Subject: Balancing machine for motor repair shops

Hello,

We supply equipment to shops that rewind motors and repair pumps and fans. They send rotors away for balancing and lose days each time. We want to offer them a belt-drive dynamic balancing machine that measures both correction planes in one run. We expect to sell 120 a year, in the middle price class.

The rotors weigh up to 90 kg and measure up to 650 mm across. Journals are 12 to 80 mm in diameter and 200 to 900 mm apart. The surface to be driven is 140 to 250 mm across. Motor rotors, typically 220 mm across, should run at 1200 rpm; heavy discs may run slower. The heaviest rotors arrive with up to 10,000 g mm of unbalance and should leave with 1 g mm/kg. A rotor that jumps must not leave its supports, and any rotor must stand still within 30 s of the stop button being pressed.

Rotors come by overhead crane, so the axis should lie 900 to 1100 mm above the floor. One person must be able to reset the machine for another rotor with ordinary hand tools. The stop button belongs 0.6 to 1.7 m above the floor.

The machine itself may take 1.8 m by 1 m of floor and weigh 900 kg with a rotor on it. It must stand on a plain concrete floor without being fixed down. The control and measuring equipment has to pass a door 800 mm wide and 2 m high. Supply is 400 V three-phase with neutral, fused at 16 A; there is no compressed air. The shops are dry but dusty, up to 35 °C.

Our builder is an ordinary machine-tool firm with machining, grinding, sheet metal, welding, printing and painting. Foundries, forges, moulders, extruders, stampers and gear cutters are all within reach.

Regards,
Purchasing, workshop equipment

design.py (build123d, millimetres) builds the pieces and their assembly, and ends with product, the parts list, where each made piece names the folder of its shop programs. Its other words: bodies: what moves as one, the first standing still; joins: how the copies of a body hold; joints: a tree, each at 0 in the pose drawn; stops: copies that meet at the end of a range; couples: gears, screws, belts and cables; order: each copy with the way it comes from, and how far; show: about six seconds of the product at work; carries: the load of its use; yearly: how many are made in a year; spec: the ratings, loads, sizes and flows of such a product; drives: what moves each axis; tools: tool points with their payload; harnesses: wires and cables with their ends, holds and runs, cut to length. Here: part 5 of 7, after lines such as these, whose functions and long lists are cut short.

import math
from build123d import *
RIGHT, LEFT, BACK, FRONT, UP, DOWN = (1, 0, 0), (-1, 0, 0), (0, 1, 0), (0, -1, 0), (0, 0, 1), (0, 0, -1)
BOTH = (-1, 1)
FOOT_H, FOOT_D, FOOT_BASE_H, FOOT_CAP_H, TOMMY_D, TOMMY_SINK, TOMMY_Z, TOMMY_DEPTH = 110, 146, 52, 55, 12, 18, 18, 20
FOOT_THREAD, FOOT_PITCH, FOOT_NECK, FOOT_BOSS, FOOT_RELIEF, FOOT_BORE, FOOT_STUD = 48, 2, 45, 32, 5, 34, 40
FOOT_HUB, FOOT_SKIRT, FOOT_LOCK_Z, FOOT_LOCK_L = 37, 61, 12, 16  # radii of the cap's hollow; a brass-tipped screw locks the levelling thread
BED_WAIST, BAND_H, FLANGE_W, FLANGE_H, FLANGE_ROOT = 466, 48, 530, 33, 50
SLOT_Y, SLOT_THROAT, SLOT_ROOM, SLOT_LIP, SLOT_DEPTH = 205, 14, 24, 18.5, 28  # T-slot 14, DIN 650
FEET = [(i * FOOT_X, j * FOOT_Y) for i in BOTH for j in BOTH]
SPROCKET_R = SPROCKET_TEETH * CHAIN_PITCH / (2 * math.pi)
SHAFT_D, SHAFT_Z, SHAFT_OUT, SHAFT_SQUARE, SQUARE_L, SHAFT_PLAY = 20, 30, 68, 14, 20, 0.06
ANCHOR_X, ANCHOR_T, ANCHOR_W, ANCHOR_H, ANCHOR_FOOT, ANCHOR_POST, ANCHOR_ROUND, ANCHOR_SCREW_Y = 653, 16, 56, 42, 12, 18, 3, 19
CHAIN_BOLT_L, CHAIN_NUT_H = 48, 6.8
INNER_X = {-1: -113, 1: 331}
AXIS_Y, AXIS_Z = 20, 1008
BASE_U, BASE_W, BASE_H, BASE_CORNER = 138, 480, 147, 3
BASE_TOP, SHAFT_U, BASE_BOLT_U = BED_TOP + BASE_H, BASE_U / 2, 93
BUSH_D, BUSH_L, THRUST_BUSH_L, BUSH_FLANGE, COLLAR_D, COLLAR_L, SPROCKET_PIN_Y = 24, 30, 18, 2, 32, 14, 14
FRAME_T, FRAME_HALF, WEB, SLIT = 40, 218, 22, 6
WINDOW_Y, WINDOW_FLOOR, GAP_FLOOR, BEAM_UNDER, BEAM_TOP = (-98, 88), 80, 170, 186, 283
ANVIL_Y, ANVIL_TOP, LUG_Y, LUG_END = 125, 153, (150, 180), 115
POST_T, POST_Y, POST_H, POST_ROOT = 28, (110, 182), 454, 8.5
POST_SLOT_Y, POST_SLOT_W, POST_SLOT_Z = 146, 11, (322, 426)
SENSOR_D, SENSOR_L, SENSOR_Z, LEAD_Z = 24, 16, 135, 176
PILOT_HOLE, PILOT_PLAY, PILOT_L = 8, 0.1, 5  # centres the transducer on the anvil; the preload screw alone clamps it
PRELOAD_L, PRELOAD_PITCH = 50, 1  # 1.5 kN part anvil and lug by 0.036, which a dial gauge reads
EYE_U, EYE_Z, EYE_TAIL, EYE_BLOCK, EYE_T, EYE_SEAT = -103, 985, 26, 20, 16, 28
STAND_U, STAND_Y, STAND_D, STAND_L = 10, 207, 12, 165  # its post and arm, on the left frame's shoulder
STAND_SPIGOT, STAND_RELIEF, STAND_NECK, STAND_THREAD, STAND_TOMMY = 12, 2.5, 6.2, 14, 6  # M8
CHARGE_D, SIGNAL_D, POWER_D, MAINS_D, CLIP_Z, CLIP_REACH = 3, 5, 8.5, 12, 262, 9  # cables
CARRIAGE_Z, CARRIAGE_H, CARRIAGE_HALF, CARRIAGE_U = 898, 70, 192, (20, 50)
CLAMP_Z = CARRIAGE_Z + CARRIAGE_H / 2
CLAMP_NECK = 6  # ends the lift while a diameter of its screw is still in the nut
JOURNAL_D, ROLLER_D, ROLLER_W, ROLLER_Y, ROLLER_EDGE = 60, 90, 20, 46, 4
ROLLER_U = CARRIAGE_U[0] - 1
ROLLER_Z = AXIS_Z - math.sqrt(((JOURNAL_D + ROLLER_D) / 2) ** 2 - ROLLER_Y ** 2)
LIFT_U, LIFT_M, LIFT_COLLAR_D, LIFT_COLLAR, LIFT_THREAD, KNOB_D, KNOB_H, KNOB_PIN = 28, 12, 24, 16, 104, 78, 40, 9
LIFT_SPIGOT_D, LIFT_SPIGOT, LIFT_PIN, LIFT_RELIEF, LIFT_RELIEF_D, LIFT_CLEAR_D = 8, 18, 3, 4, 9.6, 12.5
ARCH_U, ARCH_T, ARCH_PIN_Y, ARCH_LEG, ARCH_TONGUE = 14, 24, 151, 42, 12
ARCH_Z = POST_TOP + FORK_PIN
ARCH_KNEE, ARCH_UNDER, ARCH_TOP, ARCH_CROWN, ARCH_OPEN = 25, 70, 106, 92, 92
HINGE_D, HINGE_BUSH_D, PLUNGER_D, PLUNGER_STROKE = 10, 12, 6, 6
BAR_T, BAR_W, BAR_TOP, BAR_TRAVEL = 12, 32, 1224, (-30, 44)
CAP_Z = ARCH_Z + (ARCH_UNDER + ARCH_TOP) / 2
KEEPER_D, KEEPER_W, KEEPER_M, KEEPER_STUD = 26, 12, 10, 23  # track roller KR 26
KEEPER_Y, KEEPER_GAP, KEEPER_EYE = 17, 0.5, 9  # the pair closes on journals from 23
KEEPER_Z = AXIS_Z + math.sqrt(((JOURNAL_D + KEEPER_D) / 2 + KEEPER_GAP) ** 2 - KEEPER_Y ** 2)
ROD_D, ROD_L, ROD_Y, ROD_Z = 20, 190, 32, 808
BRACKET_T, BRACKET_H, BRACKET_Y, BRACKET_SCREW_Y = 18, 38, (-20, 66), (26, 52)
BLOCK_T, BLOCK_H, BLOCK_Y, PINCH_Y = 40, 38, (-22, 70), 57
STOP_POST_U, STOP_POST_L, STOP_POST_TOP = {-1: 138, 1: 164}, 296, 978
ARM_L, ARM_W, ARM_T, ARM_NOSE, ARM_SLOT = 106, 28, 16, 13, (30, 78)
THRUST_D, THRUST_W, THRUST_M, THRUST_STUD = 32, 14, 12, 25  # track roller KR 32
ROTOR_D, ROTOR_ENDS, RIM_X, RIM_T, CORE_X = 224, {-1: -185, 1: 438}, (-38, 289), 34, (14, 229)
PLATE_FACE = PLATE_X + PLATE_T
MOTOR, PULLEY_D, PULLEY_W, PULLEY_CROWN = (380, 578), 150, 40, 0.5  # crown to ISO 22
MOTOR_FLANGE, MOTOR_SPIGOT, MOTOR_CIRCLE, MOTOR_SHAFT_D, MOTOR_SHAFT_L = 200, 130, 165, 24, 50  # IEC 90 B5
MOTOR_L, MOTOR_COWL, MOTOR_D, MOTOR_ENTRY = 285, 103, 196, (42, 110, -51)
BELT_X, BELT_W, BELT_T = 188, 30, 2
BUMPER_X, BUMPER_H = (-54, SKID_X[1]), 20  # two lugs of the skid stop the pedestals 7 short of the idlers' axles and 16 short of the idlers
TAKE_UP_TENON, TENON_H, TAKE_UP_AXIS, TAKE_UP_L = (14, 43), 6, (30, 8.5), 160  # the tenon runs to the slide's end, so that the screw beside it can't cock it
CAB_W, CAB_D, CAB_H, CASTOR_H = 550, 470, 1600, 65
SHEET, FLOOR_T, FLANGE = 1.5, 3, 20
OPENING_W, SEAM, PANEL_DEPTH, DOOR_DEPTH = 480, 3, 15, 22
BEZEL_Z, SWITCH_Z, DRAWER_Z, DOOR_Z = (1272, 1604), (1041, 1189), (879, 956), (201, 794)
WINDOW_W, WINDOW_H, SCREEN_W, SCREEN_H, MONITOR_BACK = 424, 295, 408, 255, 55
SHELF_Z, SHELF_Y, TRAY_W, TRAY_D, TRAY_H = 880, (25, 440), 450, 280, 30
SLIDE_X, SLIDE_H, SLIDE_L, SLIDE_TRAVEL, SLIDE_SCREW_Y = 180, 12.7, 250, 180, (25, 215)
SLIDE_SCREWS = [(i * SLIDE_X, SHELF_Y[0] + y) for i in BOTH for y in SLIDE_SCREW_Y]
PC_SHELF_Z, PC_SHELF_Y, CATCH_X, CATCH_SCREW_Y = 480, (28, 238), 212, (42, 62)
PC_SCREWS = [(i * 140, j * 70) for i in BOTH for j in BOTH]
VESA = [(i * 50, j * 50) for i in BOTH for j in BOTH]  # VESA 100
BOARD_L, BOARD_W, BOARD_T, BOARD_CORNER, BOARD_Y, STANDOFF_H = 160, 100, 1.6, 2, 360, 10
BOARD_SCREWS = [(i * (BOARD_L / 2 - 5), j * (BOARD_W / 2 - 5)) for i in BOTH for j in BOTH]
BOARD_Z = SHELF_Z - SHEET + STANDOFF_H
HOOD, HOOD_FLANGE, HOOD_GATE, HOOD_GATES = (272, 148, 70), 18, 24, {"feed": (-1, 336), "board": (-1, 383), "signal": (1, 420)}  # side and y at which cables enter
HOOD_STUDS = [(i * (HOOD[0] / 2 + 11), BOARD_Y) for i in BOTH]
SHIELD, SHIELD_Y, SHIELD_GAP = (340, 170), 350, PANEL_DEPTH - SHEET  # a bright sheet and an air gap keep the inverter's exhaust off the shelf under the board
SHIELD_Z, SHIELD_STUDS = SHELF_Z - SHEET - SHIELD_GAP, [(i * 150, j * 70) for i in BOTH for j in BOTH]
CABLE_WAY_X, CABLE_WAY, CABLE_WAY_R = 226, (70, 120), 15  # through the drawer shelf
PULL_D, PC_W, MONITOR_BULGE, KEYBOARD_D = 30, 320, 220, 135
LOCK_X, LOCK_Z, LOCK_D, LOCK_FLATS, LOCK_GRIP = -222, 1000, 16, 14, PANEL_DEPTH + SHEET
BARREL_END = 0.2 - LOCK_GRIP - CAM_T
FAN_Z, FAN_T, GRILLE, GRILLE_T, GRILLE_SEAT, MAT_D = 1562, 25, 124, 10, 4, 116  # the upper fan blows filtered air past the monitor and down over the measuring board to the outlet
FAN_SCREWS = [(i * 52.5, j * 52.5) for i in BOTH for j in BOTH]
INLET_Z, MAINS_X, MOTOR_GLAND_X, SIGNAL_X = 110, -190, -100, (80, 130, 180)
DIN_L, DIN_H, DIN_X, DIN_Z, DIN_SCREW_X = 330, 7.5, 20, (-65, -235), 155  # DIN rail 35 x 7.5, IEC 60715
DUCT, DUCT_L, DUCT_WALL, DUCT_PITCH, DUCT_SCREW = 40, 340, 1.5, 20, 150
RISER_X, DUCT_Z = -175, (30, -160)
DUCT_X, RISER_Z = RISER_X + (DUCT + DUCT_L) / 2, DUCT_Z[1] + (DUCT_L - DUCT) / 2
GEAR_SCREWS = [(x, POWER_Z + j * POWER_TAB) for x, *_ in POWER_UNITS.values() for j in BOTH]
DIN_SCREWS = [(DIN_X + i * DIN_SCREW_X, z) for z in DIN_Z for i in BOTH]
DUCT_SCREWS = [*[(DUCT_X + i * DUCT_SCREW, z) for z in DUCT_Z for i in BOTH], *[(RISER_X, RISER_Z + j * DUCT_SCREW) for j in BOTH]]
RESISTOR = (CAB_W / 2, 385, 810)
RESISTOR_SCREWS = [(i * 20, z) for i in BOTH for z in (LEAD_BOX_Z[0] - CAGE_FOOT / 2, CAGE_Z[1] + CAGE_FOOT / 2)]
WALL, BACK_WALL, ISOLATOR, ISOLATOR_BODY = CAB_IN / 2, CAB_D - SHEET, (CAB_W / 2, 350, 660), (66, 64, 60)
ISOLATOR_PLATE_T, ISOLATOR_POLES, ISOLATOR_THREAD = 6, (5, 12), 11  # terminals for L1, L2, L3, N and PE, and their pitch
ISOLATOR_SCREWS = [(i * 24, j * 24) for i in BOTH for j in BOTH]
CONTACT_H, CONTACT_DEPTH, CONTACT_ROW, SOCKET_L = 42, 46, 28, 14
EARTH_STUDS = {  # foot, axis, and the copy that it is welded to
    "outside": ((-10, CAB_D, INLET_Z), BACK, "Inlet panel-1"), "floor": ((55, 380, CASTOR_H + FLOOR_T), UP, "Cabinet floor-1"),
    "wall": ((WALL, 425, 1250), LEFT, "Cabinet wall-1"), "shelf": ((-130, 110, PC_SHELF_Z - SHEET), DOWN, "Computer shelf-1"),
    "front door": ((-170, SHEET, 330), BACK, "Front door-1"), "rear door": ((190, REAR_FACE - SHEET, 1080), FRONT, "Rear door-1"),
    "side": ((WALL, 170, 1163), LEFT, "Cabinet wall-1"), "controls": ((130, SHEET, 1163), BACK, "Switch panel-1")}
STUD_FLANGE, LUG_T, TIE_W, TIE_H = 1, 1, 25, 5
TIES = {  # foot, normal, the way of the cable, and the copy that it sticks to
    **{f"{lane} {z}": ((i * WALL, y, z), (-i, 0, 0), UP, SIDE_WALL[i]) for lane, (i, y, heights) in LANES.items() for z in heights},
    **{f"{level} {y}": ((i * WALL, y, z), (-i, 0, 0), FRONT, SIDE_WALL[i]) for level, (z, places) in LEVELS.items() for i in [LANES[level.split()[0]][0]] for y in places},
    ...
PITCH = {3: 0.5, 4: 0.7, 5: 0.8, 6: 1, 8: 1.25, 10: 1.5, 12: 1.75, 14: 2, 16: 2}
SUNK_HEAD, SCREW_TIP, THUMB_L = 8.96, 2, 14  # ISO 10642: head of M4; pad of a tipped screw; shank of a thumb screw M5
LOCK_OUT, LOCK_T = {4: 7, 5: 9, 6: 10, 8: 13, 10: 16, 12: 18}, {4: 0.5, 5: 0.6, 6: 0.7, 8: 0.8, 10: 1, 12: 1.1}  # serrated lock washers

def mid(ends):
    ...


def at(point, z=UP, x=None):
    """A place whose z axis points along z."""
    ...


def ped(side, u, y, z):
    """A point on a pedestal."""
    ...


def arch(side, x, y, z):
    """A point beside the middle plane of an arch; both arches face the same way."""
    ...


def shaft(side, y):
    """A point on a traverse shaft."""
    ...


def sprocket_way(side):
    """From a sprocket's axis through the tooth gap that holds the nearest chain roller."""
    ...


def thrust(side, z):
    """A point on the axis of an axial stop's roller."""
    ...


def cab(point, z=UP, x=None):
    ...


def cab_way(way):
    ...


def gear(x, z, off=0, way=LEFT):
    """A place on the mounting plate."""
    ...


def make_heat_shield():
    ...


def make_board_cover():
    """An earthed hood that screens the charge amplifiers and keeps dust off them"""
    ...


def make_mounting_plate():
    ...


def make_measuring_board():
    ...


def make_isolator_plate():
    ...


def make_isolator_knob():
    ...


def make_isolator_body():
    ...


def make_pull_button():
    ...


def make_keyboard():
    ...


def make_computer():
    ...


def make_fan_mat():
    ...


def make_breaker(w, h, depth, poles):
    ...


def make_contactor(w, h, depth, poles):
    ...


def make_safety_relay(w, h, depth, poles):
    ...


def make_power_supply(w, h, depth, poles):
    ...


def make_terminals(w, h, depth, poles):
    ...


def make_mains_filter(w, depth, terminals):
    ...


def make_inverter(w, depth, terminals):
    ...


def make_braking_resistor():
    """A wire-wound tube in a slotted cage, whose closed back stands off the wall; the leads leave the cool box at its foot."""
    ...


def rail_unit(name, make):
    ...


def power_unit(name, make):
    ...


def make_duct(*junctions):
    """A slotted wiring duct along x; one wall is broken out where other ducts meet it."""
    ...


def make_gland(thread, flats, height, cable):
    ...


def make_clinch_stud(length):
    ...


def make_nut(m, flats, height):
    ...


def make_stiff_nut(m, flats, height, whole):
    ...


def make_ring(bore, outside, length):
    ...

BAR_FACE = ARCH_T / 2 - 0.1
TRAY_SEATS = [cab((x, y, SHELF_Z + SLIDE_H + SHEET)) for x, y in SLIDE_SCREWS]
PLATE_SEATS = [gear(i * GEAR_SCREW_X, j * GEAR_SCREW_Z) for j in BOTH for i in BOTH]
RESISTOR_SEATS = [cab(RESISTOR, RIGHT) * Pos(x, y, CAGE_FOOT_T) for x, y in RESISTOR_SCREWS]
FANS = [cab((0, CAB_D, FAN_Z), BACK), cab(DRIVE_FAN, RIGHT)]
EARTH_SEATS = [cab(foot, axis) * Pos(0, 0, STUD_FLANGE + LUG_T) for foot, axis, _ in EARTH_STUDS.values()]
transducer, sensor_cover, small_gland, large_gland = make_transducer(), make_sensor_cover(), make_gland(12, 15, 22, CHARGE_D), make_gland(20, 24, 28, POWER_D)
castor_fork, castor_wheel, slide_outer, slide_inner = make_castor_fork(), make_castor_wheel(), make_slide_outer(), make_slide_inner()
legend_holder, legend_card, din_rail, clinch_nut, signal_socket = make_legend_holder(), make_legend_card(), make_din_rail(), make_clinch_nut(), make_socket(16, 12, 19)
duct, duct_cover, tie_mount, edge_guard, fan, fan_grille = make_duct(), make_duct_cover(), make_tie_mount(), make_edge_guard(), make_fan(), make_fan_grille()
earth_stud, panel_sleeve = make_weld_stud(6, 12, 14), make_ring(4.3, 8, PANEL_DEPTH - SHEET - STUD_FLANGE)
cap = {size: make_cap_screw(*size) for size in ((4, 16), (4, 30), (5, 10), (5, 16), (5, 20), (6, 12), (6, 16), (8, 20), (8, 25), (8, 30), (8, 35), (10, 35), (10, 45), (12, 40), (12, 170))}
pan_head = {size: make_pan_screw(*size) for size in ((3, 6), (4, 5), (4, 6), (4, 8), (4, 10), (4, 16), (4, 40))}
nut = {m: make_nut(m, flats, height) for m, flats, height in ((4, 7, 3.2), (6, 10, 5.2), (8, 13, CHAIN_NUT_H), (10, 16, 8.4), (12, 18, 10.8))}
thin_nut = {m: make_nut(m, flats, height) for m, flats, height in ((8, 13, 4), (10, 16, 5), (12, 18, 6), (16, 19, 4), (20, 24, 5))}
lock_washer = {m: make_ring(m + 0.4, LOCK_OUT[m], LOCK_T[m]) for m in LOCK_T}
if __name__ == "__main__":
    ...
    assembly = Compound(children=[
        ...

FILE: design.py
        cab((0, 0, mid(DRAWER_Z)), FRONT) * make_pull_button(),  # Pull button-1
        cab((0, SHEET, mid(DRAWER_Z)), BACK) * make_nut(PULL_D, 36, 4),  # Pull nut-1
        *[cab((i * SLIDE_X, SHELF_Y[0], SHELF_Z)) * slide_outer for i in BOTH],  # Slide outer
        *[cab((i * SLIDE_X, SHELF_Y[0], SHELF_Z)) * slide_inner for i in BOTH],  # Slide inner
        *[cab((x, y, SHELF_Z - SHEET), DOWN) * pan_head[4, 5] for x, y in SLIDE_SCREWS],  # Slide screw
        *[place * lock_washer[4] for place in TRAY_SEATS],  # Tray lock washer
        *[place * Pos(0, 0, LOCK_T[4]) * pan_head[4, 6] for place in TRAY_SEATS],  # Tray screw
        cab((0, TRAY_D / 2, SHELF_Z + SLIDE_H + SHEET)) * make_keyboard(),  # Keyboard-1

        cab((0, mid(PC_SHELF_Y), PC_SHELF_Z)) * make_computer(),  # Computer-1
        *[cab((x, mid(PC_SHELF_Y) + y, PC_SHELF_Z - SHEET), DOWN) * pan_head[4, 8] for x, y in PC_SCREWS],  # Computer screw
        cab((0, BOARD_Y, BOARD_Z)) * make_measuring_board(),  # Measuring board-1
        *[cab((x, BOARD_Y + y, SHELF_Z - SHEET)) * make_ring(3, 4.2, STANDOFF_H) for x, y in BOARD_SCREWS],  # Board standoff
        *[cab((x, BOARD_Y + y, BOARD_Z + BOARD_T)) * pan_head[3, 6] for x, y in BOARD_SCREWS],  # Board screw
        *[cab((x, y, SHELF_Z - SHEET)) * make_clinch_stud(10) for x, y in HOOD_STUDS],  # Board cover stud
        cab((0, BOARD_Y, SHELF_Z + HOOD[2])) * make_board_cover(),  # Board cover-1
        *[cab((x, y, SHELF_Z + SHEET)) * nut[4] for x, y in HOOD_STUDS],  # Board cover nut
        *[cab((x, SHIELD_Y + y, SHELF_Z), DOWN) * make_clinch_stud(25) for x, y in SHIELD_STUDS],  # Shield stud
        *[cab((x, SHIELD_Y + y, SHIELD_Z)) * make_ring(4.3, 8, SHIELD_GAP) for x, y in SHIELD_STUDS],  # Shield sleeve
        cab((0, SHIELD_Y, SHIELD_Z), DOWN) * make_heat_shield(),  # Heat shield-1
        *[cab((x, SHIELD_Y + y, SHIELD_Z - SHEET), DOWN) * nut[4] for x, y in SHIELD_STUDS],  # Shield nut
        gear(0, 0) * make_mounting_plate(),  # Mounting plate-1
        *[place * lock_washer[6] for place in PLATE_SEATS],  # Plate lock washer
        *[place * Pos(0, 0, LOCK_T[6]) * cap[6, 12] for place in PLATE_SEATS],  # Plate screw
        power_unit("Mains filter", make_mains_filter),  # Mains filter-1
        power_unit("Inverter", make_inverter),  # Inverter-1
        cab(RESISTOR, RIGHT) * make_braking_resistor(),  # Braking resistor-1
        *[cab(RESISTOR, RIGHT) * at((x, y, -SHEET), DOWN) * nut[6] for x, y in RESISTOR_SCREWS],  # Resistor nut
        *[place * lock_washer[6] for place in RESISTOR_SEATS],  # Resistor lock washer
        *[place * Pos(0, 0, LOCK_T[6]) * cap[6, 12] for place in RESISTOR_SEATS],  # Resistor screw
        *[gear(x, z, 2) * pan_head[4, 8] for x, z in GEAR_SCREWS],  # Unit screw
        *[gear(DIN_X, z) * din_rail for z in DIN_Z],  # DIN rail
        *[gear(x, z, 1) * pan_head[4, 6] for x, z in DIN_SCREWS],  # Rail screw
        rail_unit("Drive breaker", make_breaker),  # Drive breaker-1
        rail_unit("Control breaker", make_breaker),  # Control breaker-1
        rail_unit("Contactor", make_contactor),  # Contactor-1
        rail_unit("Safety relay", make_safety_relay),  # Safety relay-1
        rail_unit("Power supply", make_power_supply),  # Power supply-1
        rail_unit("Control terminals", make_terminals),  # Control terminals-1
        rail_unit("Earth terminals", make_terminals),  # Earth terminals-1
        rail_unit("Door terminals", make_terminals),  # Door terminals-1
        rail_unit("Computer terminals", make_terminals),  # Computer terminals-1
        rail_unit("Monitor terminals", make_terminals),  # Monitor terminals-1
        rail_unit("Fan terminals", make_terminals),  # Fan terminals-1
        *[gear(DUCT_X, z) * duct for z in DUCT_Z],  # Cross duct
        gear(RISER_X, RISER_Z, way=UP) * make_duct(*[z - RISER_Z for z in DUCT_Z]),  # Riser duct-1
        *[gear(x, z, 2) * pan_head[4, 8] for x, z in DUCT_SCREWS],  # Duct screw
        *[place * duct_cover for place in (*[gear(DUCT_X, z, DUCT) for z in DUCT_Z], gear(RISER_X, RISER_Z, DUCT, UP))],  # Duct cover
        *[cab(foot, normal, along) * tie_mount for foot, normal, along, _ in TIES.values()],  # Tie mount
        *[cab((i * CABLE_WAY_X, BOARD_Y, SHELF_Z)) * edge_guard for i in BOTH],  # Edge guard
        *[cab(foot, axis) * earth_stud for foot, axis, _ in EARTH_STUDS.values()],  # Earth stud
        *[place * lock_washer[6] for place in EARTH_SEATS],  # Earth lock washer
        *[place * Pos(0, 0, LOCK_T[6]) * nut[6] for place in EARTH_SEATS],  # Earth nut
        cab(ISOLATOR, RIGHT) * make_isolator_plate(),  # Main switch plate-1
        cab(ISOLATOR, RIGHT) * make_isolator_knob(),  # Main switch knob-1
        cab(ISOLATOR, RIGHT) * Location((0, 0, -SHEET)) * make_isolator_body(),  # Main switch-1
        *[cab(ISOLATOR, RIGHT) * Pos(x, y, ISOLATOR_PLATE_T) * pan_head[4, 16] for x, y in ISOLATOR_SCREWS],  # Main switch screw
        *[place * at((0, 0, -SHEET), DOWN) * fan for place in FANS],  # Fan
        *[place * fan_grille for place in FANS],  # Fan grille
        *[place * make_fan_mat() for place in FANS],  # Fan filter mat
        *[place * Pos(x, y, GRILLE_SEAT) * pan_head[4, 40] for place in FANS for x, y in FAN_SCREWS],  # Fan screw
        *[place * at((x, y, -SHEET - FAN_T), DOWN) * make_stiff_nut(4, 7, 3.2, 5) for place in FANS for x, y in FAN_SCREWS],  # Fan nut
        cab((MAINS_X, CAB_D, INLET_Z), BACK) * make_gland(20, 24, 28, MAINS_D),  # Mains gland-1
        cab((MOTOR_GLAND_X, CAB_D, INLET_Z), BACK) * large_gland,  # Motor gland-2
        *[cab((x, CAB_D - SHEET, INLET_Z), FRONT) * thin_nut[20] for x in (MAINS_X, MOTOR_GLAND_X)],  # Inlet nut
        *[cab((x, CAB_D, INLET_Z), BACK) * signal_socket for x in SIGNAL_X],  # Signal socket
        *[cab((x, CAB_D - SHEET, INLET_Z), FRONT) * thin_nut[16] for x in SIGNAL_X],  # Socket nut
    ])


# ---------------------------------------------------------------- the product

WHITE, GREY, BLACK, BRIGHT = "#e4e5e8 paint", "#5f6368 paint", "blackened steel", "zinc steel"
SIDE_NAME = {-1: "left", 1: "right"}
END_NAME = {-1: "front", 1: "rear"}
FRAME = {-1: "Left frame-1", 1: "Right frame-1"}
CAB_FRONT, CAB_BACK, CAB_RIGHT, CAB_LEFT = cab_way(FRONT), cab_way(BACK), cab_way(RIGHT), cab_way(LEFT)


def made(material, finish, *names, **more):
    return {name: {"folder": name.lower().replace(" ", "_").replace("-", "_"), "material": material, "finish": finish, **more} for name in names}


def standard(title, *names, **more):
    return {name: {"bought": title, **more} for name in names}


def unit(title, material, finish, grams, *threads):
    return {"bought": title, "material": material, "finish": finish, "grams": grams, **({"threads": list(threads)} if threads else {})}


def thread(male, d, start, end, pitch=None):
    """A thread between two points, or two heights on the z axis."""
    start, end = [p if isinstance(p, tuple) else (0, 0, p) for p in (start, end)]
    return {"male": male, "d": d, "pitch": pitch or PITCH[d], "from": start, "to": end}


def m4_holes(places, z0, z1):
    return [thread(False, 4, (x, y, z0), (x, y, z1)) for x, y in places]


def copies(name, count, lot=0):
    """The lot-th run of count copies."""
    return [f"{name}-{lot * count + k + 1}" for k in range(count)]


def own(side, name, count=1):
    """The copies that belong to one pedestal."""
    return copies(name, count, side > 0)


def put(names, way=None, travel=60):
    step = {"put": [names] if isinstance(names, str) else names}
    return {**step, "from": way, "travel": travel} if way else step


def led(names, *moves):
    """A step whose way in has several straight moves, listed from the place outward."""
    return {**put(names), "path": moves}


def inside(names, *moves):
    """The same, with the moves in the cabinet's own axes."""
    return led(names, *map(cab_way, moves))


def group(name, steps, way, travel):
    return [{"group": name, "steps": steps}, put("@" + name, way, travel)]


def joint(name, kind, on, point, axis, ends=None, moves=None, **more):
    return {"name": name, "type": kind, "on": on, "moves": moves or name, "at": point, "axis": axis, **({"range": ends} if ends else {}), **more}


def stop(name, value, *between):
    return {"joint": name, "at": value, "between": between}


MOTOR_TITLE = "three-phase induction motor IEC 90L B5, 4 poles, 400 V 1.5 kW 1400 rpm"
PLUNGER_TITLE, MONITOR_TITLE = "spring index plunger M10x1, pin 6", "19-inch LCD monitor 230 V 20 W, VESA 100"
KEEPER_TITLE, THRUST_TITLE = "stud track roller KR 26, 26 x 12, M10x1", "stud track roller KR 32, 32 x 14, M12x1.5"
CASTOR_TITLE, SLIDE_TITLE, LOCK_TITLE = "swivel castor 40 with total brake and M10 stem, 50 kg", "ball drawer slide 35 x 250 with hold-in detent", "quarter-turn key lock M16"
START_TITLE, SELECTOR_TITLE, STOP_TITLE = "push button head 22 mm, green", "selector switch head 22 mm with detents", "emergency stop head 22 mm, latching mushroom 40"
POT_TITLE, ISOLATOR_TITLE, PULL_TITLE, LEGEND_TITLE = "potentiometer 10k 2 W, bush M10", "lockable main switch handle 64 x 64", "flush pop-out knob 34", "self-adhesive legend holder 50 x 22"
FAN_FILTER_TITLE = "air filter 120 with grille and open-cell mat 45 ppi"
BARREL = thread(True, 22, 0, -18, 1)

pieces = {
    **made("cast iron", GREY, "Bed", threads=[thread(False, 16, (x, y, 0), (x, y, FLANGE_H)) for x, y in FEET]),
    **made("cast iron", "#8f8580 paint", "Foot base", threads=[thread(True, FOOT_THREAD, FOOT_BASE_H + FOOT_RELIEF, FOOT_BASE_H + FOOT_BOSS, FOOT_PITCH)]),
    **made("cast iron", "#8f8580 paint", "Foot cap", threads=[thread(False, FOOT_THREAD, 0, FOOT_BORE - FOOT_RELIEF, FOOT_PITCH)]),
    **made("cast iron", WHITE, "Pedestal base"),
    **made("aluminium 6061-T6", WHITE, "Rail scraper"),
    **made("structural steel S355", WHITE, "Left frame", threads=[thread(False, 10, *[(-FRAME_T / 2, y, SENSOR_Z) for y in LUG_Y], PRELOAD_PITCH),
                                                                  thread(False, 8, *[(-STAND_U, STAND_Y, BEAM_TOP - z) for z in (0, STAND_THREAD)])]),
    **made("structural steel S355", WHITE, "Right frame", threads=[thread(False, 10, *[(FRAME_T / 2, y, SENSOR_Z) for y in LUG_Y], PRELOAD_PITCH)]),

    **made("mild steel S235", WHITE, "Drive plate", "Front drive foot", "Rear drive foot", "Pivot block", "Door knuckle", "Frame knuckle", "Door rail", "Door stile"),
    **made("mild steel S235", BLACK, "Chain anchor", "Take-up abutment", "Safety arch", "Bar cap", "Stop block", "Stop arm", "Photocell clamp", "Drive skid"),
    **made("steel C45", BLACK, "Slot block", "Guide block", "Guide key", "Take-up slide", "Roller carriage", "Roller pin", "Hinge fork", "Latch fork", "Hold-down bar", "Stop bracket", "Idler axle", "Idler"),
    **made("steel C45", BLACK, "Lift nut", threads=[thread(False, LIFT_M, 0, LIFT_COLLAR)]),
    **made("alloy steel 42CrMo4", BLACK, "Lift screw", threads=[thread(True, LIFT_M, -LIFT_RELIEF, -LIFT_THREAD)]),
    **made("free-cutting steel 11SMnPb30", BLACK, "Photocell rod", threads=[thread(True, 8, -STAND_RELIEF, -STAND_SPIGOT)]),
    **made("steel C45", "chrome", "Traverse shaft", "Stop rod", "Stop post"),
    **made("steel C45", BLACK, "Idler spacer", "Roller spacer"),
    **made("bearing steel 100Cr6", BLACK, "Roller"),
    **made("brass C360", "brass", "Hold-down finger"),
    **made("steel C45", "steel", "Rotor shaft"),
    **made("steel C45", "#5c402b paint", "Rotor core"),
    **made("steel C45", "#c4523c paint", "Rotor disc"),
    **made("aluminium 6061-T6", "black anodised aluminium", "Sensor cover", "Drive pulley"),
    **made("aluminium 6061-T6", "black anodised aluminium", "Photocell holder", threads=[thread(False, 8, *[(x - EYE_SEAT, 0, 0) for x in (0, STAND_THREAD)])]),
    **made("steel DC01", WHITE, "Cabinet shell", "Cabinet wall", "Cabinet roof", "Cabinet floor", "Inlet panel", "Fan panel", "Panel rebate", "Drawer shelf", "Computer shelf", "Monitor rail", "Bulkhead",
           "Front door", "Rear door", "Monitor bezel", "Switch panel", "Drawer front", "Drawer tray"),
    **made("steel DC01", "black paint", "Pulley guard"),
    **made("aluminium 5052-H32", "white paint", "Number plate", "Journal scale"),
    **made("galvanised steel DX51D", BRIGHT, "Mounting plate", "Filter frame", "Board cover", "Heat shield"),
    **made("stainless steel 304", "stainless steel", "Nameplate"),
    **made("FR4", "green plastic", "Measuring board"),

    **standard("ISO4762 M4x16", "Scraper screw"),
    **standard("ISO4762 M4x30", "Cover screw", finish=BLACK),
    **standard("ISO4762 M5x10", "Guide stop screw", finish=BLACK),
    **standard("ISO4762 M5x16", "Key screw", "Guard screw", finish=BLACK),
    **standard("ISO4762 M5x20", "Abutment screw", finish=BLACK),
    **standard("ISO4762 M6x12", "Axle screw", "Plate screw", "Resistor screw"),
    **standard("ISO4762 M6x16", "Fork screw", "Cap screw", finish=BLACK),
    **standard("ISO4762 M8x20", "Pulley screw", finish=BLACK),
    **standard("ISO4762 M8x25", "Anchor screw", "Bracket screw", finish=BLACK),
    **standard("ISO4762 M8x30", "Skid screw", finish=BLACK),
    **standard("ISO4762 M8x35", "Pinch screw", finish=BLACK),
    **standard("ISO4762 M10x35", "Arm screw", finish=BLACK),
    **standard("ISO4762 M10x45", "Frame screw", finish=BLACK),
    **standard("ISO4762 M12x40", "Drive bolt", finish=BLACK),
    **standard("ISO4762 M12x170", "Pedestal bolt", finish=BLACK),
    **standard("ISO4017 M6x12", "Bed earth screw"),
    **standard("ISO4017 M10x25", "Motor bolt"),
    **standard("ISO10642 M4x10", "Finger screw", finish=BLACK),
    **standard("ISO7045 M3x6", "Board screw"),
    **standard("ISO7045 M3x6", "Number screw", finish=BLACK),
    **standard("ISO7045 M4x5", "Slide screw"),
    **standard("ISO7045 M4x6", "Tray screw", "Rail screw"),
    **standard("ISO7045 M4x8", "Clip screw", "Cam screw", "Monitor screw", "Computer screw", "Unit screw", "Duct screw"),
    **standard("ISO7045 M4x10", "Catch screw"),
    **standard("ISO7045 M4x16", "Main switch screw"),
    **standard("ISO7045 M4x40", "Fan screw"),
    **standard("ISO4026 M4x12", "Hinge screw", finish=BLACK),
    **standard("ISO4026 M6x6", "Collar screw"),
    **standard("ISO4026 M8x12", "Post screw", finish=BLACK),
    **standard("ISO4026 M16x40", "Foot stud", finish=BLACK),
    **standard("ISO4032 M4", "Panel nut", "Filter nut", "Magnet nut", "Interlock nut", "Board cover nut", "Shield nut"),
    **standard("ISO4032 M6", "Earth nut", "Resistor nut"),
    **standard("ISO4032 M8", "Chain nut", finish=BLACK),
    **standard("ISO4032 M10x1", "Hold-down nut", finish=BLACK),
    **standard("ISO4032 M12", "Idler nut"),
    **standard("ISO4035 M8", "Chain lock nut", finish=BLACK),
    **standard("ISO4035 M10x1", "Preload nut"),
    **standard("ISO4035 M12x1", "Photocell nut"),
    **standard("ISO4035 M12x1.5", "Thrust nut", finish=BLACK),
    **standard("ISO10511 M4", "Fan nut"),
    **standard("ISO7040 M10", "Castor nut"),
    **standard("ISO7089 M10", "Clamp washer", "Arm washer"),
    **standard("ISO7089 M12", "Idler washer"),
    **standard("NYLON M8", "Pivot washer"),
    **standard("ISO2338 8x30", "Frame dowel"),
    **standard("ISO2338 10x28", "Hinge pin"),
    **standard("BEARING 6002", "Bearing inner ring", "Bearing outer ring"),
    **standard("GLAND M12", "Sensor gland", finish="black plastic"),
    **standard("CLINCH M6", "Clinch nut"),
    **standard("STUD M4x10", "Board cover stud"),
    **standard("STUD M4x20", "Interlock stud"),
    **standard("STUD M4x25", "Filter stud", "Shield stud"),
    **standard("STUD M4x35", "Magnet stud"),
    **standard("STANDOFF M3x10", "Board standoff"),

    "Foot lock screw": unit("brass-tipped set screw M8x16", "steel", BLACK, 4, thread(True, 8, 0, SCREW_TIP - FOOT_LOCK_L)),
    "Preload screw": unit("ball-ended thrust screw M10x1x50 with flat-faced swivel ball", "steel", BLACK, 25, thread(True, 10, 0, SCREW_TIP - PRELOAD_L, PRELOAD_PITCH)),
    "Thumb screw": unit("knurled thumb screw DIN 653 M5x14", "steel", BLACK, 12, thread(True, 5, 0, -THUMB_L)),
    "Take-up screw": unit("fully threaded socket head screw M10x160", "steel", BLACK, 90, thread(True, 10, 0, -TAKE_UP_L)),
    "Diamond pin": unit("hardened diamond locating pin, shank 8 p6 x 16, head 7.96 x 15.5", "steel", "steel", 10),
    "Chain": unit("roller chain 08B-1, 99 links", "steel", BLACK, 880),
    "Chain bolt": unit("chain anchor bolt M8 for 08B", "steel", BLACK, 28, thread(True, 8, 9, CHAIN_BOLT_L)),
    "Traverse bush": unit("sintered bronze bush 20 x 24 x 30", "sintered bronze", "bronze", 30),
    "Thrust bush": unit("flanged sintered bronze bush 20 x 24 x 20, flange 28 x 2", "sintered bronze", "bronze", 21),
    "Oil felt": unit("oil-soaked felt ring 20 x 24 x 12", "felt", "grey felt", 1),
    "Way wiper": unit("oil-soaked felt wiper 6 x 22 x 6, squeezed to 5", "felt", "grey felt", 0.5),
    "Sprocket pin": unit("slotted spring pin ISO 8752 6 x 40", "spring steel", BLACK, 5),
    "Knob pin": unit("slotted spring pin ISO 8752 4 x 24", "spring steel", BLACK, 1.5),
    "Lift pin": unit("slotted spring pin ISO 8752 3 x 30", "spring steel", BLACK, 1),
    "Lift bush": unit("flanged wrapped bronze bush 16 x 18 x 12, flange 24 x 1", "phosphor bronze", "bronze", 7),
    "Hinge bush": unit("wrapped bronze bush 10 x 12 x 12", "phosphor bronze", "bronze", 3),
    **{name: {**unit("circlip DIN 472 32 x 1.2", "spring steel", BLACK, 2), "flexible": True} for name in ("Idler circlip", "Roller circlip")},
    "Sprocket": unit("sprocket 08B-1, 22 teeth, bore 20", "steel", BLACK, 450),
    "Shaft collar": unit("shaft collar DIN 705 A 20", "steel", BLACK, 50, thread(False, 6, (SHAFT_D / 2, 0, 0), (COLLAR_D / 2, 0, 0))),
    "Force transducer": unit("piezoelectric force transducer 5 kN, 4 pC/N, plain pilot 7.9 x 5, with sealed-in screened cable", "stainless steel", BLACK, 50),
    "Photocell": unit("reflex photocell M12, 24 V 0.5 W", "brass", "chrome", 30, thread(True, 12, -28, 20, 1)),
    "Cable clip": unit("P-clip for 5 mm cable", "PA6", "black plastic", 1),
    "Star knob": unit("four-lobe star knob 78, bore 16", "PA6-GF30", "black plastic", 75),
    "Axle washer": unit("large washer ISO 7093 M6", "steel", BRIGHT, 3),
    **{f"{name} lock washer": unit(f"serrated lock washer M{m}", "spring steel", BLACK, round(m * LOCK_T[m] ** 2 / 10, 2))
       for name, m in (("Frame", 10), ("Axle", 6), ("Fork", 6), ("Cap", 6), ("Hold-down", KEEPER_M), ("Thrust", THRUST_M), ("Pulley", 8), ("Guard", 5), ("Tray", 4), ("Plate", 6), ("Resistor", 6), ("Earth", 6))},
    "Motor washer": unit("wedge-locking washer pair M10, 10.7 x 21 x 2.5", "steel", BRIGHT, 4.5),
    "Bed earth washer": unit("toothed lock washer DIN 6798 A 6.4", "spring steel", BRIGHT, 0.4),
    "Clamp bolt": unit("square-head slot bolt with neck M10x70", "steel", BLACK, 65, thread(True, 10, -40, -70)),
    "Clamp lever": unit("adjustable clamp lever 78, M10 female", "zinc", "black paint", 130, thread(False, 10, 0, 22)),
    "Bar lever": unit("adjustable clamp lever 44, stud M8x14", "zinc", "black paint", 45, thread(True, 8, 0, -14)),
    "Plunger body": unit(PLUNGER_TITLE, "steel", BLACK, 8, thread(True, 10, 0, -7.5, 1)),
    "Plunger pin": unit(PLUNGER_TITLE, "steel", BLACK, 20),
    "Hold-down stud": unit(KEEPER_TITLE, "steel", BLACK, 31, thread(True, KEEPER_M, 12 - KEEPER_STUD, -KEEPER_STUD, 1)),
    "Hold-down roller": unit(KEEPER_TITLE, "steel", "steel", 25),
    "Thrust stud": unit(THRUST_TITLE, "steel", BLACK, 50, thread(True, THRUST_M, 13 - THRUST_STUD, -THRUST_STUD, 1.5)),
    "Thrust roller": unit(THRUST_TITLE, "steel", "steel", 60),
    "Motor case": unit(MOTOR_TITLE, "cast iron", "#24493f paint", 25500, thread(False, 20, MOTOR_ENTRY, (MOTOR_ENTRY[0] - 12, *MOTOR_ENTRY[1:]), 1.5)),
    "Motor shaft": unit(MOTOR_TITLE, "steel", "steel", 400, thread(False, 8, MOTOR_SHAFT_L, MOTOR_SHAFT_L - 20)),
    "Motor key": unit("parallel key DIN 6885 A 8 x 7 x 40", "steel", "steel", 17),
    "Motor gland": unit("EMC cable gland M20x1.5 with screen contact", "brass", "chrome", 40, thread(True, 20, 0, -8, 1.5)),
    "Mains gland": unit("cable gland M20x1.5", "PA6", "black plastic", 12, thread(True, 20, 0, -8, 1.5)),
    "Pulley washer": unit("shaft end washer 9 x 32 x 3", "steel", BLACK, 17),
    "Belt": unit("endless flat belt 2680 x 30 x 2, rubber-faced polyamide", "rubber NBR", "#35532f rubber", 170),  # for driven diameters of 120 to 300; thinner rotors take one of 2500
    "Pivot screw": unit("shoulder screw 8 x 4, M6", "steel", BLACK, 9, thread(True, 6, 0, -11)),
    "Door seal": unit("self-adhesive foam strip 10 x 5", "EPDM foam", "black rubber", 25),
    "Filter mat": unit("open-cell air filter mat 30 ppi, 360 x 150", "PU foam", "dark grey foam", 25),
    "Door interlock": unit("coded magnetic interlock switch, 2 channels 24 V 1 A, with cable", "PBT-GF30", "#c22b33 plastic", 45),
    "Door magnet": unit("coded magnet 88 x 25 x 13", "PBT-GF30", "#c22b33 plastic", 45),
    "Door pin": unit("shoulder screw 6 x 30, M5", "steel", BRIGHT, 11, thread(True, 5, 0, -9.5)),
    "Lock body": unit(LOCK_TITLE, "zinc", "chrome", 25, thread(True, LOCK_D, 0, -PANEL_DEPTH, 1.5)),
    "Lock barrel": unit(LOCK_TITLE, "zinc", "chrome", 15, thread(False, 4, BARREL_END, 7 - LOCK_GRIP)),
    "Lock cam": unit("ramped lock cam 28, square 7", "steel", BRIGHT, 10),
    **{name: unit("panel lock nut M16x1.5", "brass", "chrome", 4, thread(False, 16, 0, 4, 1.5)) for name in ("Lock nut", "Socket nut")},
    "Inlet nut": unit("panel lock nut M20x1.5", "brass", "chrome", 7, thread(False, 20, 0, 5, 1.5)),
    "Door catch": unit("magnetic push-to-open catch, 15 N", "ABS", "grey plastic", 20, *m4_holes([(0, y) for y in CATCH_SCREW_Y], 0, 11)),
    "Castor fork": unit(CASTOR_TITLE, "steel", BLACK, 110, thread(True, 10, 0, 15)),
    "Castor wheel": unit(CASTOR_TITLE, "PA6", "black plastic", 30),
    "Panel stud": unit("weld stud ISO 13918 PT M4x20", "mild steel S235", "steel", 2, thread(True, 4, STUD_FLANGE, 20)),
    "Earth stud": unit("earthing weld stud M6x12, contact flange 14", "mild steel S235", "steel", 3.5, thread(True, 6, STUD_FLANGE, 12)),
    "Panel sleeve": unit("spacer sleeve 4.3 x 8 x 12.5", "steel", BRIGHT, 3.5),
    **{name: unit("spacer sleeve 4.3 x 8 x 13.5", "steel", BRIGHT, 3.8) for name in ("Door sleeve", "Shield sleeve")},
    "Pull nut": unit("panel nut M30x1.5", "brass", "chrome", 9, thread(False, PULL_D, 0, 4, 1.5)),
    "Cross duct": unit("slotted wiring duct 40 x 40 x 340", "PVC", "grey plastic", 80),
    "Riser duct": unit("slotted wiring duct 40 x 40 x 340, opened for two junctions", "PVC", "grey plastic", 75),
    "Duct cover": unit("clip-on cover 40 x 340 for a wiring duct", "PVC", "grey plastic", 32),
    "Tie mount": unit("self-adhesive cable tie mount 25 x 25", "PA6", "white plastic", 1.6),
    "Edge guard": unit("clip-on grommet strip for 1.5 sheet, 355 long", "rubber EPDM", "black rubber", 9),
    "Slot guard": unit("clip-on grommet strip for 1.5 sheet, 152 long", "rubber EPDM", "black rubber", 4),
    "Monitor": unit(MONITOR_TITLE, "ABS", "black plastic", 2200, *m4_holes(VESA, -MONITOR_BACK, 9 - MONITOR_BACK)),
    "Monitor screen": unit(MONITOR_TITLE, "glass", "#c4b6ab plastic", 500),
    "Start collar": unit(START_TITLE, "zinc", "chrome", 25, BARREL),
    "Start button": unit(START_TITLE, "PC", "#0f5a32 plastic", 5),
    "Selector collar": unit(SELECTOR_TITLE, "zinc", "chrome", 25, BARREL),
    "Selector knob": unit(SELECTOR_TITLE, "PC", "black plastic", 8),
    "Emergency stop collar": unit(STOP_TITLE, "zinc", "chrome", 25, BARREL),
    "Emergency stop button": unit(STOP_TITLE, "PC", "#c22b33 plastic", 18),
    **{name: unit(f"contact block {contacts} 24 V 3 A with M22 mounting ring", "PA6 V0", "dark grey plastic", 35, thread(False, 22, 0, -18, 1))
       for name, contacts in (("Contact block", "1 NO"), ("Run contact block", "1 NO + 1 NC"), ("Stop contact block", "2 NC"))},
    "Potentiometer": unit(POT_TITLE, "brass", BRIGHT, 25, thread(True, 10, -SHEET, 6, 0.75)),
    "Potentiometer spindle": unit(POT_TITLE, "brass", BRIGHT, 5),
    "Potentiometer nut": unit("panel nut M10x0.75", "brass", "chrome", 1, thread(False, 10, 0, 2, 0.75)),
    "Speed knob": unit("push-on knob 19 for a 6 mm D shaft", "ABS", "black plastic", 4),
    "Legend holder": unit(LEGEND_TITLE, "ABS", "grey plastic", 2),
    "Legend card": unit(LEGEND_TITLE, "ABS", "white plastic", 1),
    "Pull ring": unit(PULL_TITLE, "zinc", "#8d8a74 paint", 25, thread(True, PULL_D, 0, -14, 1.5)),
    "Pull button": unit(PULL_TITLE, "ABS", "white plastic", 8),
    "Slide outer": unit(SLIDE_TITLE, "steel", BRIGHT, 150, *m4_holes([(0, y) for y in SLIDE_SCREW_Y], 0, 4)),
    "Slide inner": unit(SLIDE_TITLE, "steel", BRIGHT, 110, *m4_holes([(0, y) for y in SLIDE_SCREW_Y], SLIDE_H, SLIDE_H - 6)),
    "Keyboard": unit("USB keyboard with touch pad 5 V 0.5 W", "ABS", "black plastic", 500),
    "Computer": unit("fanless industrial computer 230 V 60 W", "aluminium", "dark grey paint", 3800, *m4_holes(PC_SCREWS, 0, 9)),
    "Inverter": unit("frequency inverter 400 V 1.5 kW with brake chopper, quick-stop and safe-torque-off inputs and running relay", "PC-ABS V0", "dark grey plastic", 1600),
    "Mains filter": unit("three-phase mains filter 400 V 10 A", "steel", BRIGHT, 500),
    "Braking resistor": unit("braking resistor 250 ohm 600 W (1.8 kW for 30 s) in an IP20 steel cage, with bushed silicone leads and a thermal switch on push-in terminals", "steel", BRIGHT, 2400),
    "DIN rail": unit("DIN rail 35 x 7.5 x 330", "steel", BRIGHT, 120),
    "Drive breaker": unit("circuit breaker 3-pole 400 V C10, with rail clip", "PA6 V0", "white plastic", 330),
    "Control breaker": unit("circuit breaker 1-pole + N 230 V C6, with rail clip", "PA6 V0", "white plastic", 210),
    "Contactor": unit("contactor 400 V 9 A with mirror contact, coil 24 V DC with suppressor and rail clip", "PA6 V0", "grey plastic", 480),
    "Safety relay": unit("two-channel safety relay 24 V 2 W with monitored start, two instant contacts, one off-delayed (to 30 s), and rail clip", "PC V0", "yellow plastic", 250),
    "Power supply": unit("power supply 230 V to 24 V 60 W, with rail clip", "PC V0", "grey plastic", 330),
    **{name: unit("4 terminals 4 mm2, bridged in pairs, with rail clip", "PA6 V0", "grey plastic", 40) for name in ("Control terminals", "Fan terminals")},
    "Door terminals": unit("4 terminals 4 mm2, with rail clip", "PA6 V0", "grey plastic", 40),
    **{name: unit("terminals L, N, PE 4 mm2, with rail clip", "PA6 V0", "grey plastic", 40) for name in ("Computer terminals", "Monitor terminals")},
    "Earth terminals": unit("8 earth terminals 4 mm2, with rail clip", "PA6 V0", "#7fae2a plastic", 120),
    "Main switch plate": unit(ISOLATOR_TITLE, "PC", "yellow plastic", 30),
    "Main switch knob": unit(ISOLATOR_TITLE, "PC", "#c22b33 plastic", 25),
    "Main switch": unit("switch disconnector 4-pole 400 V 20 A with PE terminal and shrouded line terminals, four-screw mounting 48 x 48", "PA6 V0", "dark grey plastic", 170,
                        *m4_holes(ISOLATOR_SCREWS, 0, -ISOLATOR_THREAD)),
    "Fan": unit("fan 120 x 25, 24 V 3 W", "PBT-GF30", "black plastic", 160),
    "Fan grille": unit(FAN_FILTER_TITLE, "ABS", "black plastic", 35),
    "Fan filter mat": unit(FAN_FILTER_TITLE, "PU foam", "dark grey foam", 3),
    "Signal socket": unit("M12 panel socket, 4 poles, M16 thread", "brass", "chrome", 20, thread(True, 16, 0, -SOCKET_L, 1.5)),
}

# Screws that stay put and have no lock washer or lock nut take medium threadlocker.
bodies, joins, joints, stops, couples = {"bed": ["Bed-1"]}, [], [], [], []
ROTOR_LIFT = 400
LEVER_TURN = (0, 360)  # further turns take a lever off its thread
MOTOR_NM, MOTOR_RPM, BELT_RATIO, BELT_YIELD = 10.2, 1400, (ROTOR_D + BELT_T) / (PULLEY_D + BELT_T), 0.95
ARCHES_OPEN = {f"{side} {name}": value for side in SIDE_NAME.values() for name, value in (("plunger", PLUNGER_STROKE), ("arch", ARCH_OPEN - 1))}
ARCHES_SHUT = {f"{side} arch": 0 for side in SIDE_NAME.values()}
LEVERS = [f"{side} {end} lever" for side in SIDE_NAME.values() for end in END_NAME.values()]
UNLOADED = {**ARCHES_OPEN, "rotor.slide": ROTOR_LIFT}  # the machine is set up with the rotor lifted out
TO_DRIVE = {s: s * (INNER_X[s] - PLATE_FACE - x) for s, x in zip(BOTH, BUMPER_X)}


def bearings(k):
    """The two rings of each bearing in the k-th wheel, the one at the axle's shoulder first."""
    return [[f"Bearing inner ring-{2 * k + n}", f"Bearing outer ring-{2 * k + n}"] for n in (1, 2)]


def wheel_steps(k, wheel, filling, way):
    """The k-th wheel: filled aside, pushed on its axle from way, and screwed fast."""
    return [*group(wheel.lower(), [put(wheel), *filling], way, 50), *[put(copy, way, 25) for copy in axle_parts(k)[2:]]]


def axle_parts(k):
    return [*copies("Bearing inner ring", 2, k), *[f"Axle {name}-{k + 1}" for name in ("washer", "lock washer", "screw")]]


def pedestal(s):
    """Enters one pedestal's bodies, joins and joints, and gives its steps of assembly and those of its arch."""
    side, n, out, inward = SIDE_NAME[s], 1 + (s > 0), (s, 0, 0), (-s, 0, 0)
    body, lift, bow, bar, block_, post, arm = [f"{side} {name}" for name in ("pedestal", "carriage", "arch", "bar", "stop block", "stop post", "stop arm")]

    def one(*names):
        return [f"{name}-{n}" for name in names]

    def two(*names):
        return [copy for name in names for copy in own(s, name, 2)]

    eye = ["Photocell rod-1", "Cable clip-1", "Clip screw-1"] if s < 0 else []
    bodies[body] = [FRAME[s], *eye, *[copy for name in ("Frame lock washer", "Frame screw", "Fork lock washer", "Fork screw", "Way wiper") for copy in own(s, name, 4)], *one("Number plate", "Journal scale"),
                    *one("Pedestal base", "Frame dowel", "Diamond pin", "Force transducer", "Preload screw", "Preload nut", "Sensor cover", "Sensor gland",
                         "Hinge fork", "Latch fork", "Hinge pin", "Hinge screw", "Plunger body", "Stop bracket", "Stop rod"),
                    *two("Slot block", "Pedestal bolt", "Guide key", "Key screw", "Rail scraper", "Scraper screw", "Traverse bush", "Oil felt", "Thrust bush", "Lift bush",
                         "Cover screw", "Bracket screw", "Number screw")]
    bodies[f"{side} traverse shaft"] = [*one("Traverse shaft", "Sprocket", "Sprocket pin"), *two("Shaft collar", "Collar screw")]
    bodies[f"{side} lift nut"] = one("Lift nut", "Star knob", "Knob pin")
    bodies[lift] = [*one("Roller carriage", "Lift screw", "Lift pin"), *two("Roller pin", "Roller spacer", "Clamp bolt", "Clamp washer"), *axle_parts(2 * n - 2), *axle_parts(2 * n - 1)]
    bodies[f"{side} plunger"] = one("Plunger pin")
    bodies[bow] = [*one("Safety arch", "Hinge bush", "Bar cap"), *two("Cap lock washer", "Cap screw")]
    bodies[f"{side} bar lever"] = one("Bar lever")
    bodies[bar] = [*one("Hold-down bar", "Hold-down finger", "Finger screw"), *two("Hold-down stud", "Hold-down lock washer", "Hold-down nut")]
    bodies[block_] = one("Stop block", "Pinch screw", "Post screw")
    bodies[post] = one("Stop post", "Arm washer", "Arm screw")
    bodies[arm] = one("Stop arm", "Thrust stud", "Thrust lock washer", "Thrust nut")
    bodies[f"{side} thrust roller"] = one("Thrust roller")

    # Bought bushes and pins are drawn at the size that they have once pressed in; dowel and diamond pin also take retaining compound
    joins.extend([*[[copy, *one("Pedestal base"), "press"] for copy in [*two("Traverse bush", "Thrust bush"), *one("Frame dowel", "Diamond pin")]],
                  *[[copy, *one("Pedestal base"), "glue"] for copy in own(s, "Way wiper", 4)], *[[copy, *one("Roller carriage"), "press"] for copy in two("Roller pin")],
                  *[[copy, FRAME[s], "press"] for copy in two("Lift bush")], [*one("Journal scale"), FRAME[s], "glue"],
                  *[[*one(a, b), "press"] for a, b in (("Sprocket pin", "Sprocket"), ("Sprocket pin", "Traverse shaft"), ("Knob pin", "Star knob"), ("Knob pin", "Lift nut"),
                                                       ("Lift pin", "Roller carriage"), ("Lift pin", "Lift screw"), ("Hinge bush", "Safety arch"), ("Stop rod", "Stop bracket"))]])

    outward = ANCHOR_X - ANCHOR_T / 2 - s * INNER_X[s] - BASE_U
    lowest, highest = BASE_TOP + BEAM_TOP + LIFT_COLLAR - CARRIAGE_Z, BASE_TOP + POST_SLOT_Z[1] - CLAMP_NECK / 2 - CLAMP_Z
    block_in = FRAME_T + BRACKET_T + BLOCK_T / 2 - STOP_POST_U[s]
    post_down, post_stop = ((BASE_TOP + STOP_POST_L - STOP_POST_TOP, one("Stop post", "Pedestal base")) if s < 0 else (ROD_Z + BLOCK_H / 2 - STOP_POST_TOP, one("Stop arm", "Stop block")))
    arm_travel = [STOP_POST_U[s] - s * (thrust(s, 0)[0] - INNER_X[s]) - x for x in reversed(ARM_SLOT)]
    unclamped = {**UNLOADED, **{f"{side} {end} lever": 30 for end in END_NAME.values()}}
    joints.extend([
        joint(f"{side} traverse", "slide", "bed", shaft(s, -SLOT_Y), out, (-TO_DRIVE[s], outward), body, holds_by=[two("Slot block")[0], "Bed-1"], after=UNLOADED),
        joint(f"{side} traverse shaft", "hinge", body, shaft(s, 0), BACK),
        joint(f"{side} lift nut", "hinge", body, ped(s, LIFT_U, 0, BASE_TOP + BEAM_TOP), UP),
        joint(f"{side} lift", "slide", body, ped(s, POST_T, 0, CLAMP_Z), UP, (lowest, highest), lift, holds_by=[*one("Roller carriage"), FRAME[s]], after=unclamped),
        joint(f"{side} plunger", "slide", body, arch(s, POST_T / 2, -ARCH_PIN_Y, ARCH_Z), RIGHT, (0, PLUNGER_STROKE), holds_by=one("Plunger pin", "Plunger body")),
        joint(bow, "hinge", body, arch(s, 0, ARCH_PIN_Y, ARCH_Z), LEFT, (0, ARCH_OPEN), after={f"{side} plunger": PLUNGER_STROKE}, holds_by="hand"),
        joint(f"{side} bar lever", "screw", bow, arch(s, ARCH_T / 2, 0, CAP_Z), RIGHT, LEVER_TURN, pitch=PITCH[8]),
        joint(bar, "slide", bow, arch(s, BAR_FACE - BAR_T / 2, 0, CAP_Z), UP, BAR_TRAVEL, after={**UNLOADED, f"{side} bar lever": 90}, holds_by=one("Bar lever", "Hold-down bar")),
        joint(block_, "slide", body, ped(s, STOP_POST_U[s], ROD_Y, ROD_Z), out, (block_in, FRAME_T + ROD_L - STOP_POST_U[s] - BLOCK_T / 2), holds_by=one("Stop block", "Stop rod"), comes_out=True, after=UNLOADED),
        joint(post, "slide", block_, ped(s, STOP_POST_U[s], 0, ROD_Z), UP, (post_down, 100), holds_by=one("Post screw", "Stop post"), comes_out=True),
        joint(arm, "slide", post, ped(s, STOP_POST_U[s], 0, STOP_POST_TOP), out, arm_travel, holds_by=one("Stop arm", "Stop post"), after=UNLOADED),
        joint(f"{side} thrust roller", "hinge", arm, thrust(s, AXIS_Z), UP)])
    stops.extend([stop(f"{side} traverse", outward, *one("Pedestal base", "Chain anchor")), stop(f"{side} traverse", -TO_DRIVE[s], *one("Pedestal base"), "Drive skid-1"),
                  stop("drive shift", s * TO_DRIVE[s], "Drive skid-1", *one("Pedestal base")),
                  stop(f"{side} lift", lowest, *one("Roller carriage", "Lift nut")), stop(f"{side} lift", highest, two("Clamp bolt")[0], FRAME[s]),
                  stop(bow, 0, *one("Safety arch", "Latch fork")), stop(bow, ARCH_OPEN, *one("Safety arch", "Hinge fork")), *[stop(bar, end, *one("Hold-down bar", "Bar lever")) for end in BAR_TRAVEL],
                  stop(block_, block_in, *one("Stop block", "Stop bracket")), stop(post, post_down, *post_stop), *[stop(arm, end, *one("Stop arm", "Arm screw")) for end in arm_travel]])
    couples.extend([{"follows": f"{side} traverse shaft", "drive": f"{side} traverse", "ratio": s / math.radians(SPROCKET_R), "between": [*one("Sprocket"), "Chain-1"]},
                    {"follows": f"{side} lift nut", "drive": f"{side} lift", "ratio": -360 / PITCH[LIFT_M], "between": one("Lift nut", "Lift screw")}])
    for k, j in zip((2 * n - 2, 2 * n - 1), BOTH):
        roller, handle, keeper = [f"{side} {END_NAME[j]} {name}" for name in ("roller", "lever", "hold-down roller")]
        bodies[roller], bodies[handle], bodies[keeper] = [f"Roller-{k + 1}", f"Roller circlip-{k + 1}", *copies("Bearing outer ring", 2, k)], [f"Clamp lever-{k + 1}"], [f"Hold-down roller-{k + 1}"]
        joins.extend([ring, f"Roller-{k + 1}", "press"] for ring in copies("Bearing outer ring", 2, k))
        joints.extend([joint(roller, "hinge", lift, ped(s, ROLLER_U - ROLLER_W / 2, j * ROLLER_Y, ROLLER_Z), RIGHT),
                       joint(handle, "screw", lift, ped(s, CARRIAGE_U[1], j * POST_SLOT_Y, CLAMP_Z), out, LEVER_TURN, pitch=PITCH[10]),
                       joint(keeper, "hinge", bar, arch(s, BAR_FACE + KEEPER_W / 2, j * KEEPER_Y, KEEPER_Z), RIGHT)])
        couples.append({"follows": roller, "drive": "rotor.turn", "friction": True, "between": [f"Roller-{k + 1}", "Rotor shaft-1"]})

    carriage_steps = [put(one("Roller carriage")), put(one("Lift screw"), DOWN), put(one("Lift pin"), out), put(two("Roller pin"), inward),
                      *[step for k in (2 * n - 2, 2 * n - 1) for step in wheel_steps(k, f"Roller-{k + 1}", [
                          put(f"Roller circlip-{k + 1}", inward), put(bearings(k)[0], out), put(f"Roller spacer-{k + 1}", inward), put(bearings(k)[1], inward)], inward)]]
    arch_steps = [put(one("Safety arch")), put(one("Hinge bush"), RIGHT), put(one("Hold-down bar"), RIGHT), put(one("Bar cap"), RIGHT), put(two("Cap lock washer"), RIGHT), put(two("Cap screw"), RIGHT),
                  put(one("Bar lever"), RIGHT), *[put(list(pair), RIGHT, 15) for pair in zip(two("Hold-down stud"), two("Hold-down roller"))],
                  put(one("Hold-down finger"), LEFT), put(one("Finger screw"), LEFT), put(two("Hold-down lock washer"), LEFT), put(two("Hold-down nut"), LEFT)]
    eye_steps = [put(copy, way) for copy, way in zip(eye, (UP, BACK, BACK))]
    return [*group(body, [
        put(one("Pedestal base")), *[led(copy, (0, -j * 25, 0), (0, 0, -60)) for copy, j in zip(two("Thrust bush"), BOTH)],
        *[put(copy, (0, j, 0)) for name in ("Oil felt", "Traverse bush") for copy, j in zip(two(name), BOTH)], put(own(s, "Way wiper", 4), DOWN),
        put([*one("Sprocket"), *two("Shaft collar")], DOWN, 100), put(one("Traverse shaft"), FRONT, 500), put(one("Sprocket pin"), sprocket_way(s)), put(two("Collar screw"), DOWN),
        *[put(copy, way) for name in ("Rail scraper", "Scraper screw") for copy, way in zip(two(name), (inward, out))],
        put(two("Guide key"), DOWN), put(two("Key screw"), DOWN), put(one("Frame dowel", "Diamond pin"), UP), put(FRAME[s], UP),
        *[put(own(s, name, 4), DOWN, 180) for name in ("Frame lock washer", "Frame screw")], put(one("Number plate", "Journal scale"), FRONT), put(two("Number screw"), FRONT),
        led(one("Force transducer"), (0, PILOT_L + 2, 0), (s * 60, 0, 0)), put(one("Preload nut"), out), put(one("Preload screw"), BACK, 90),
        put(one("Sensor cover"), BACK), put(two("Cover screw"), BACK), put(one("Sensor gland"), DOWN, 20), *eye_steps,
        led(two("Lift bush")[0], (0, 0, -15), (s * 60, 0, 0)), put(two("Lift bush")[1], UP),
        put(one("Lift nut"), UP, 140), led(one("Star knob"), (0, 0, -25), (s * 80, 0, 0)), put(one("Knob pin"), out),
        *group(lift, carriage_steps, UP, 160), put(two("Clamp bolt"), inward, 80), put(two("Clamp washer"), out), put(two("Clamp lever"), out),
        put(one("Hinge fork", "Latch fork"), UP), put(own(s, "Fork lock washer", 4), UP, 80), put(own(s, "Fork screw", 4), UP, 80),
        *group(f"{side} stop rod", [put(one("Stop bracket")), put(one("Stop rod"), out)], out, 40), put(two("Bracket screw"), out),
        put(one("Stop block"), out, 150), put(one("Pinch screw"), UP), put(one("Stop post"), UP, 180), put(one("Post screw"), FRONT),
        *group(arm, [put(one("Stop arm")), put(one("Thrust stud", "Thrust roller"), UP), put(one("Thrust lock washer"), DOWN), put(one("Thrust nut"), DOWN)], UP, 60),
        put(one("Arm washer"), UP), put(one("Arm screw"), UP)], UP, 200),
        put(two("Pedestal bolt"), UP, 175)], [*group(bow, arch_steps, UP, 80), put(one("Hinge pin"), out), put(one("Hinge screw"), BACK), put(one("Plunger body", "Plunger pin"), RIGHT, 25)]


bed_steps = [
    put("Bed-1"), *[put(copies(name, 4), DOWN) for name in ("Foot stud", "Foot cap", "Foot base")], put(copies("Foot lock screw", 4), LEFT), put("Bed earth washer-1", BACK), put("Bed earth screw-1", BACK),
    put(["Slot block-5", "Guide block-1"], RIGHT, 700), put(copies("Slot block", 2, 0), LEFT, 550), put(copies("Slot block", 2, 1), RIGHT, 300),
    put(copies("Chain anchor", 2), UP), put(copies("Anchor screw", 4), UP),
    put("Chain bolt-1", RIGHT), put("Chain bolt-2", LEFT), put("Chain nut-1", LEFT), put("Chain nut-2", RIGHT), {"put": ["Chain-1"], "in_place": "opened"},
    put("Chain lock nut-1", LEFT), put("Chain lock nut-2", RIGHT)]
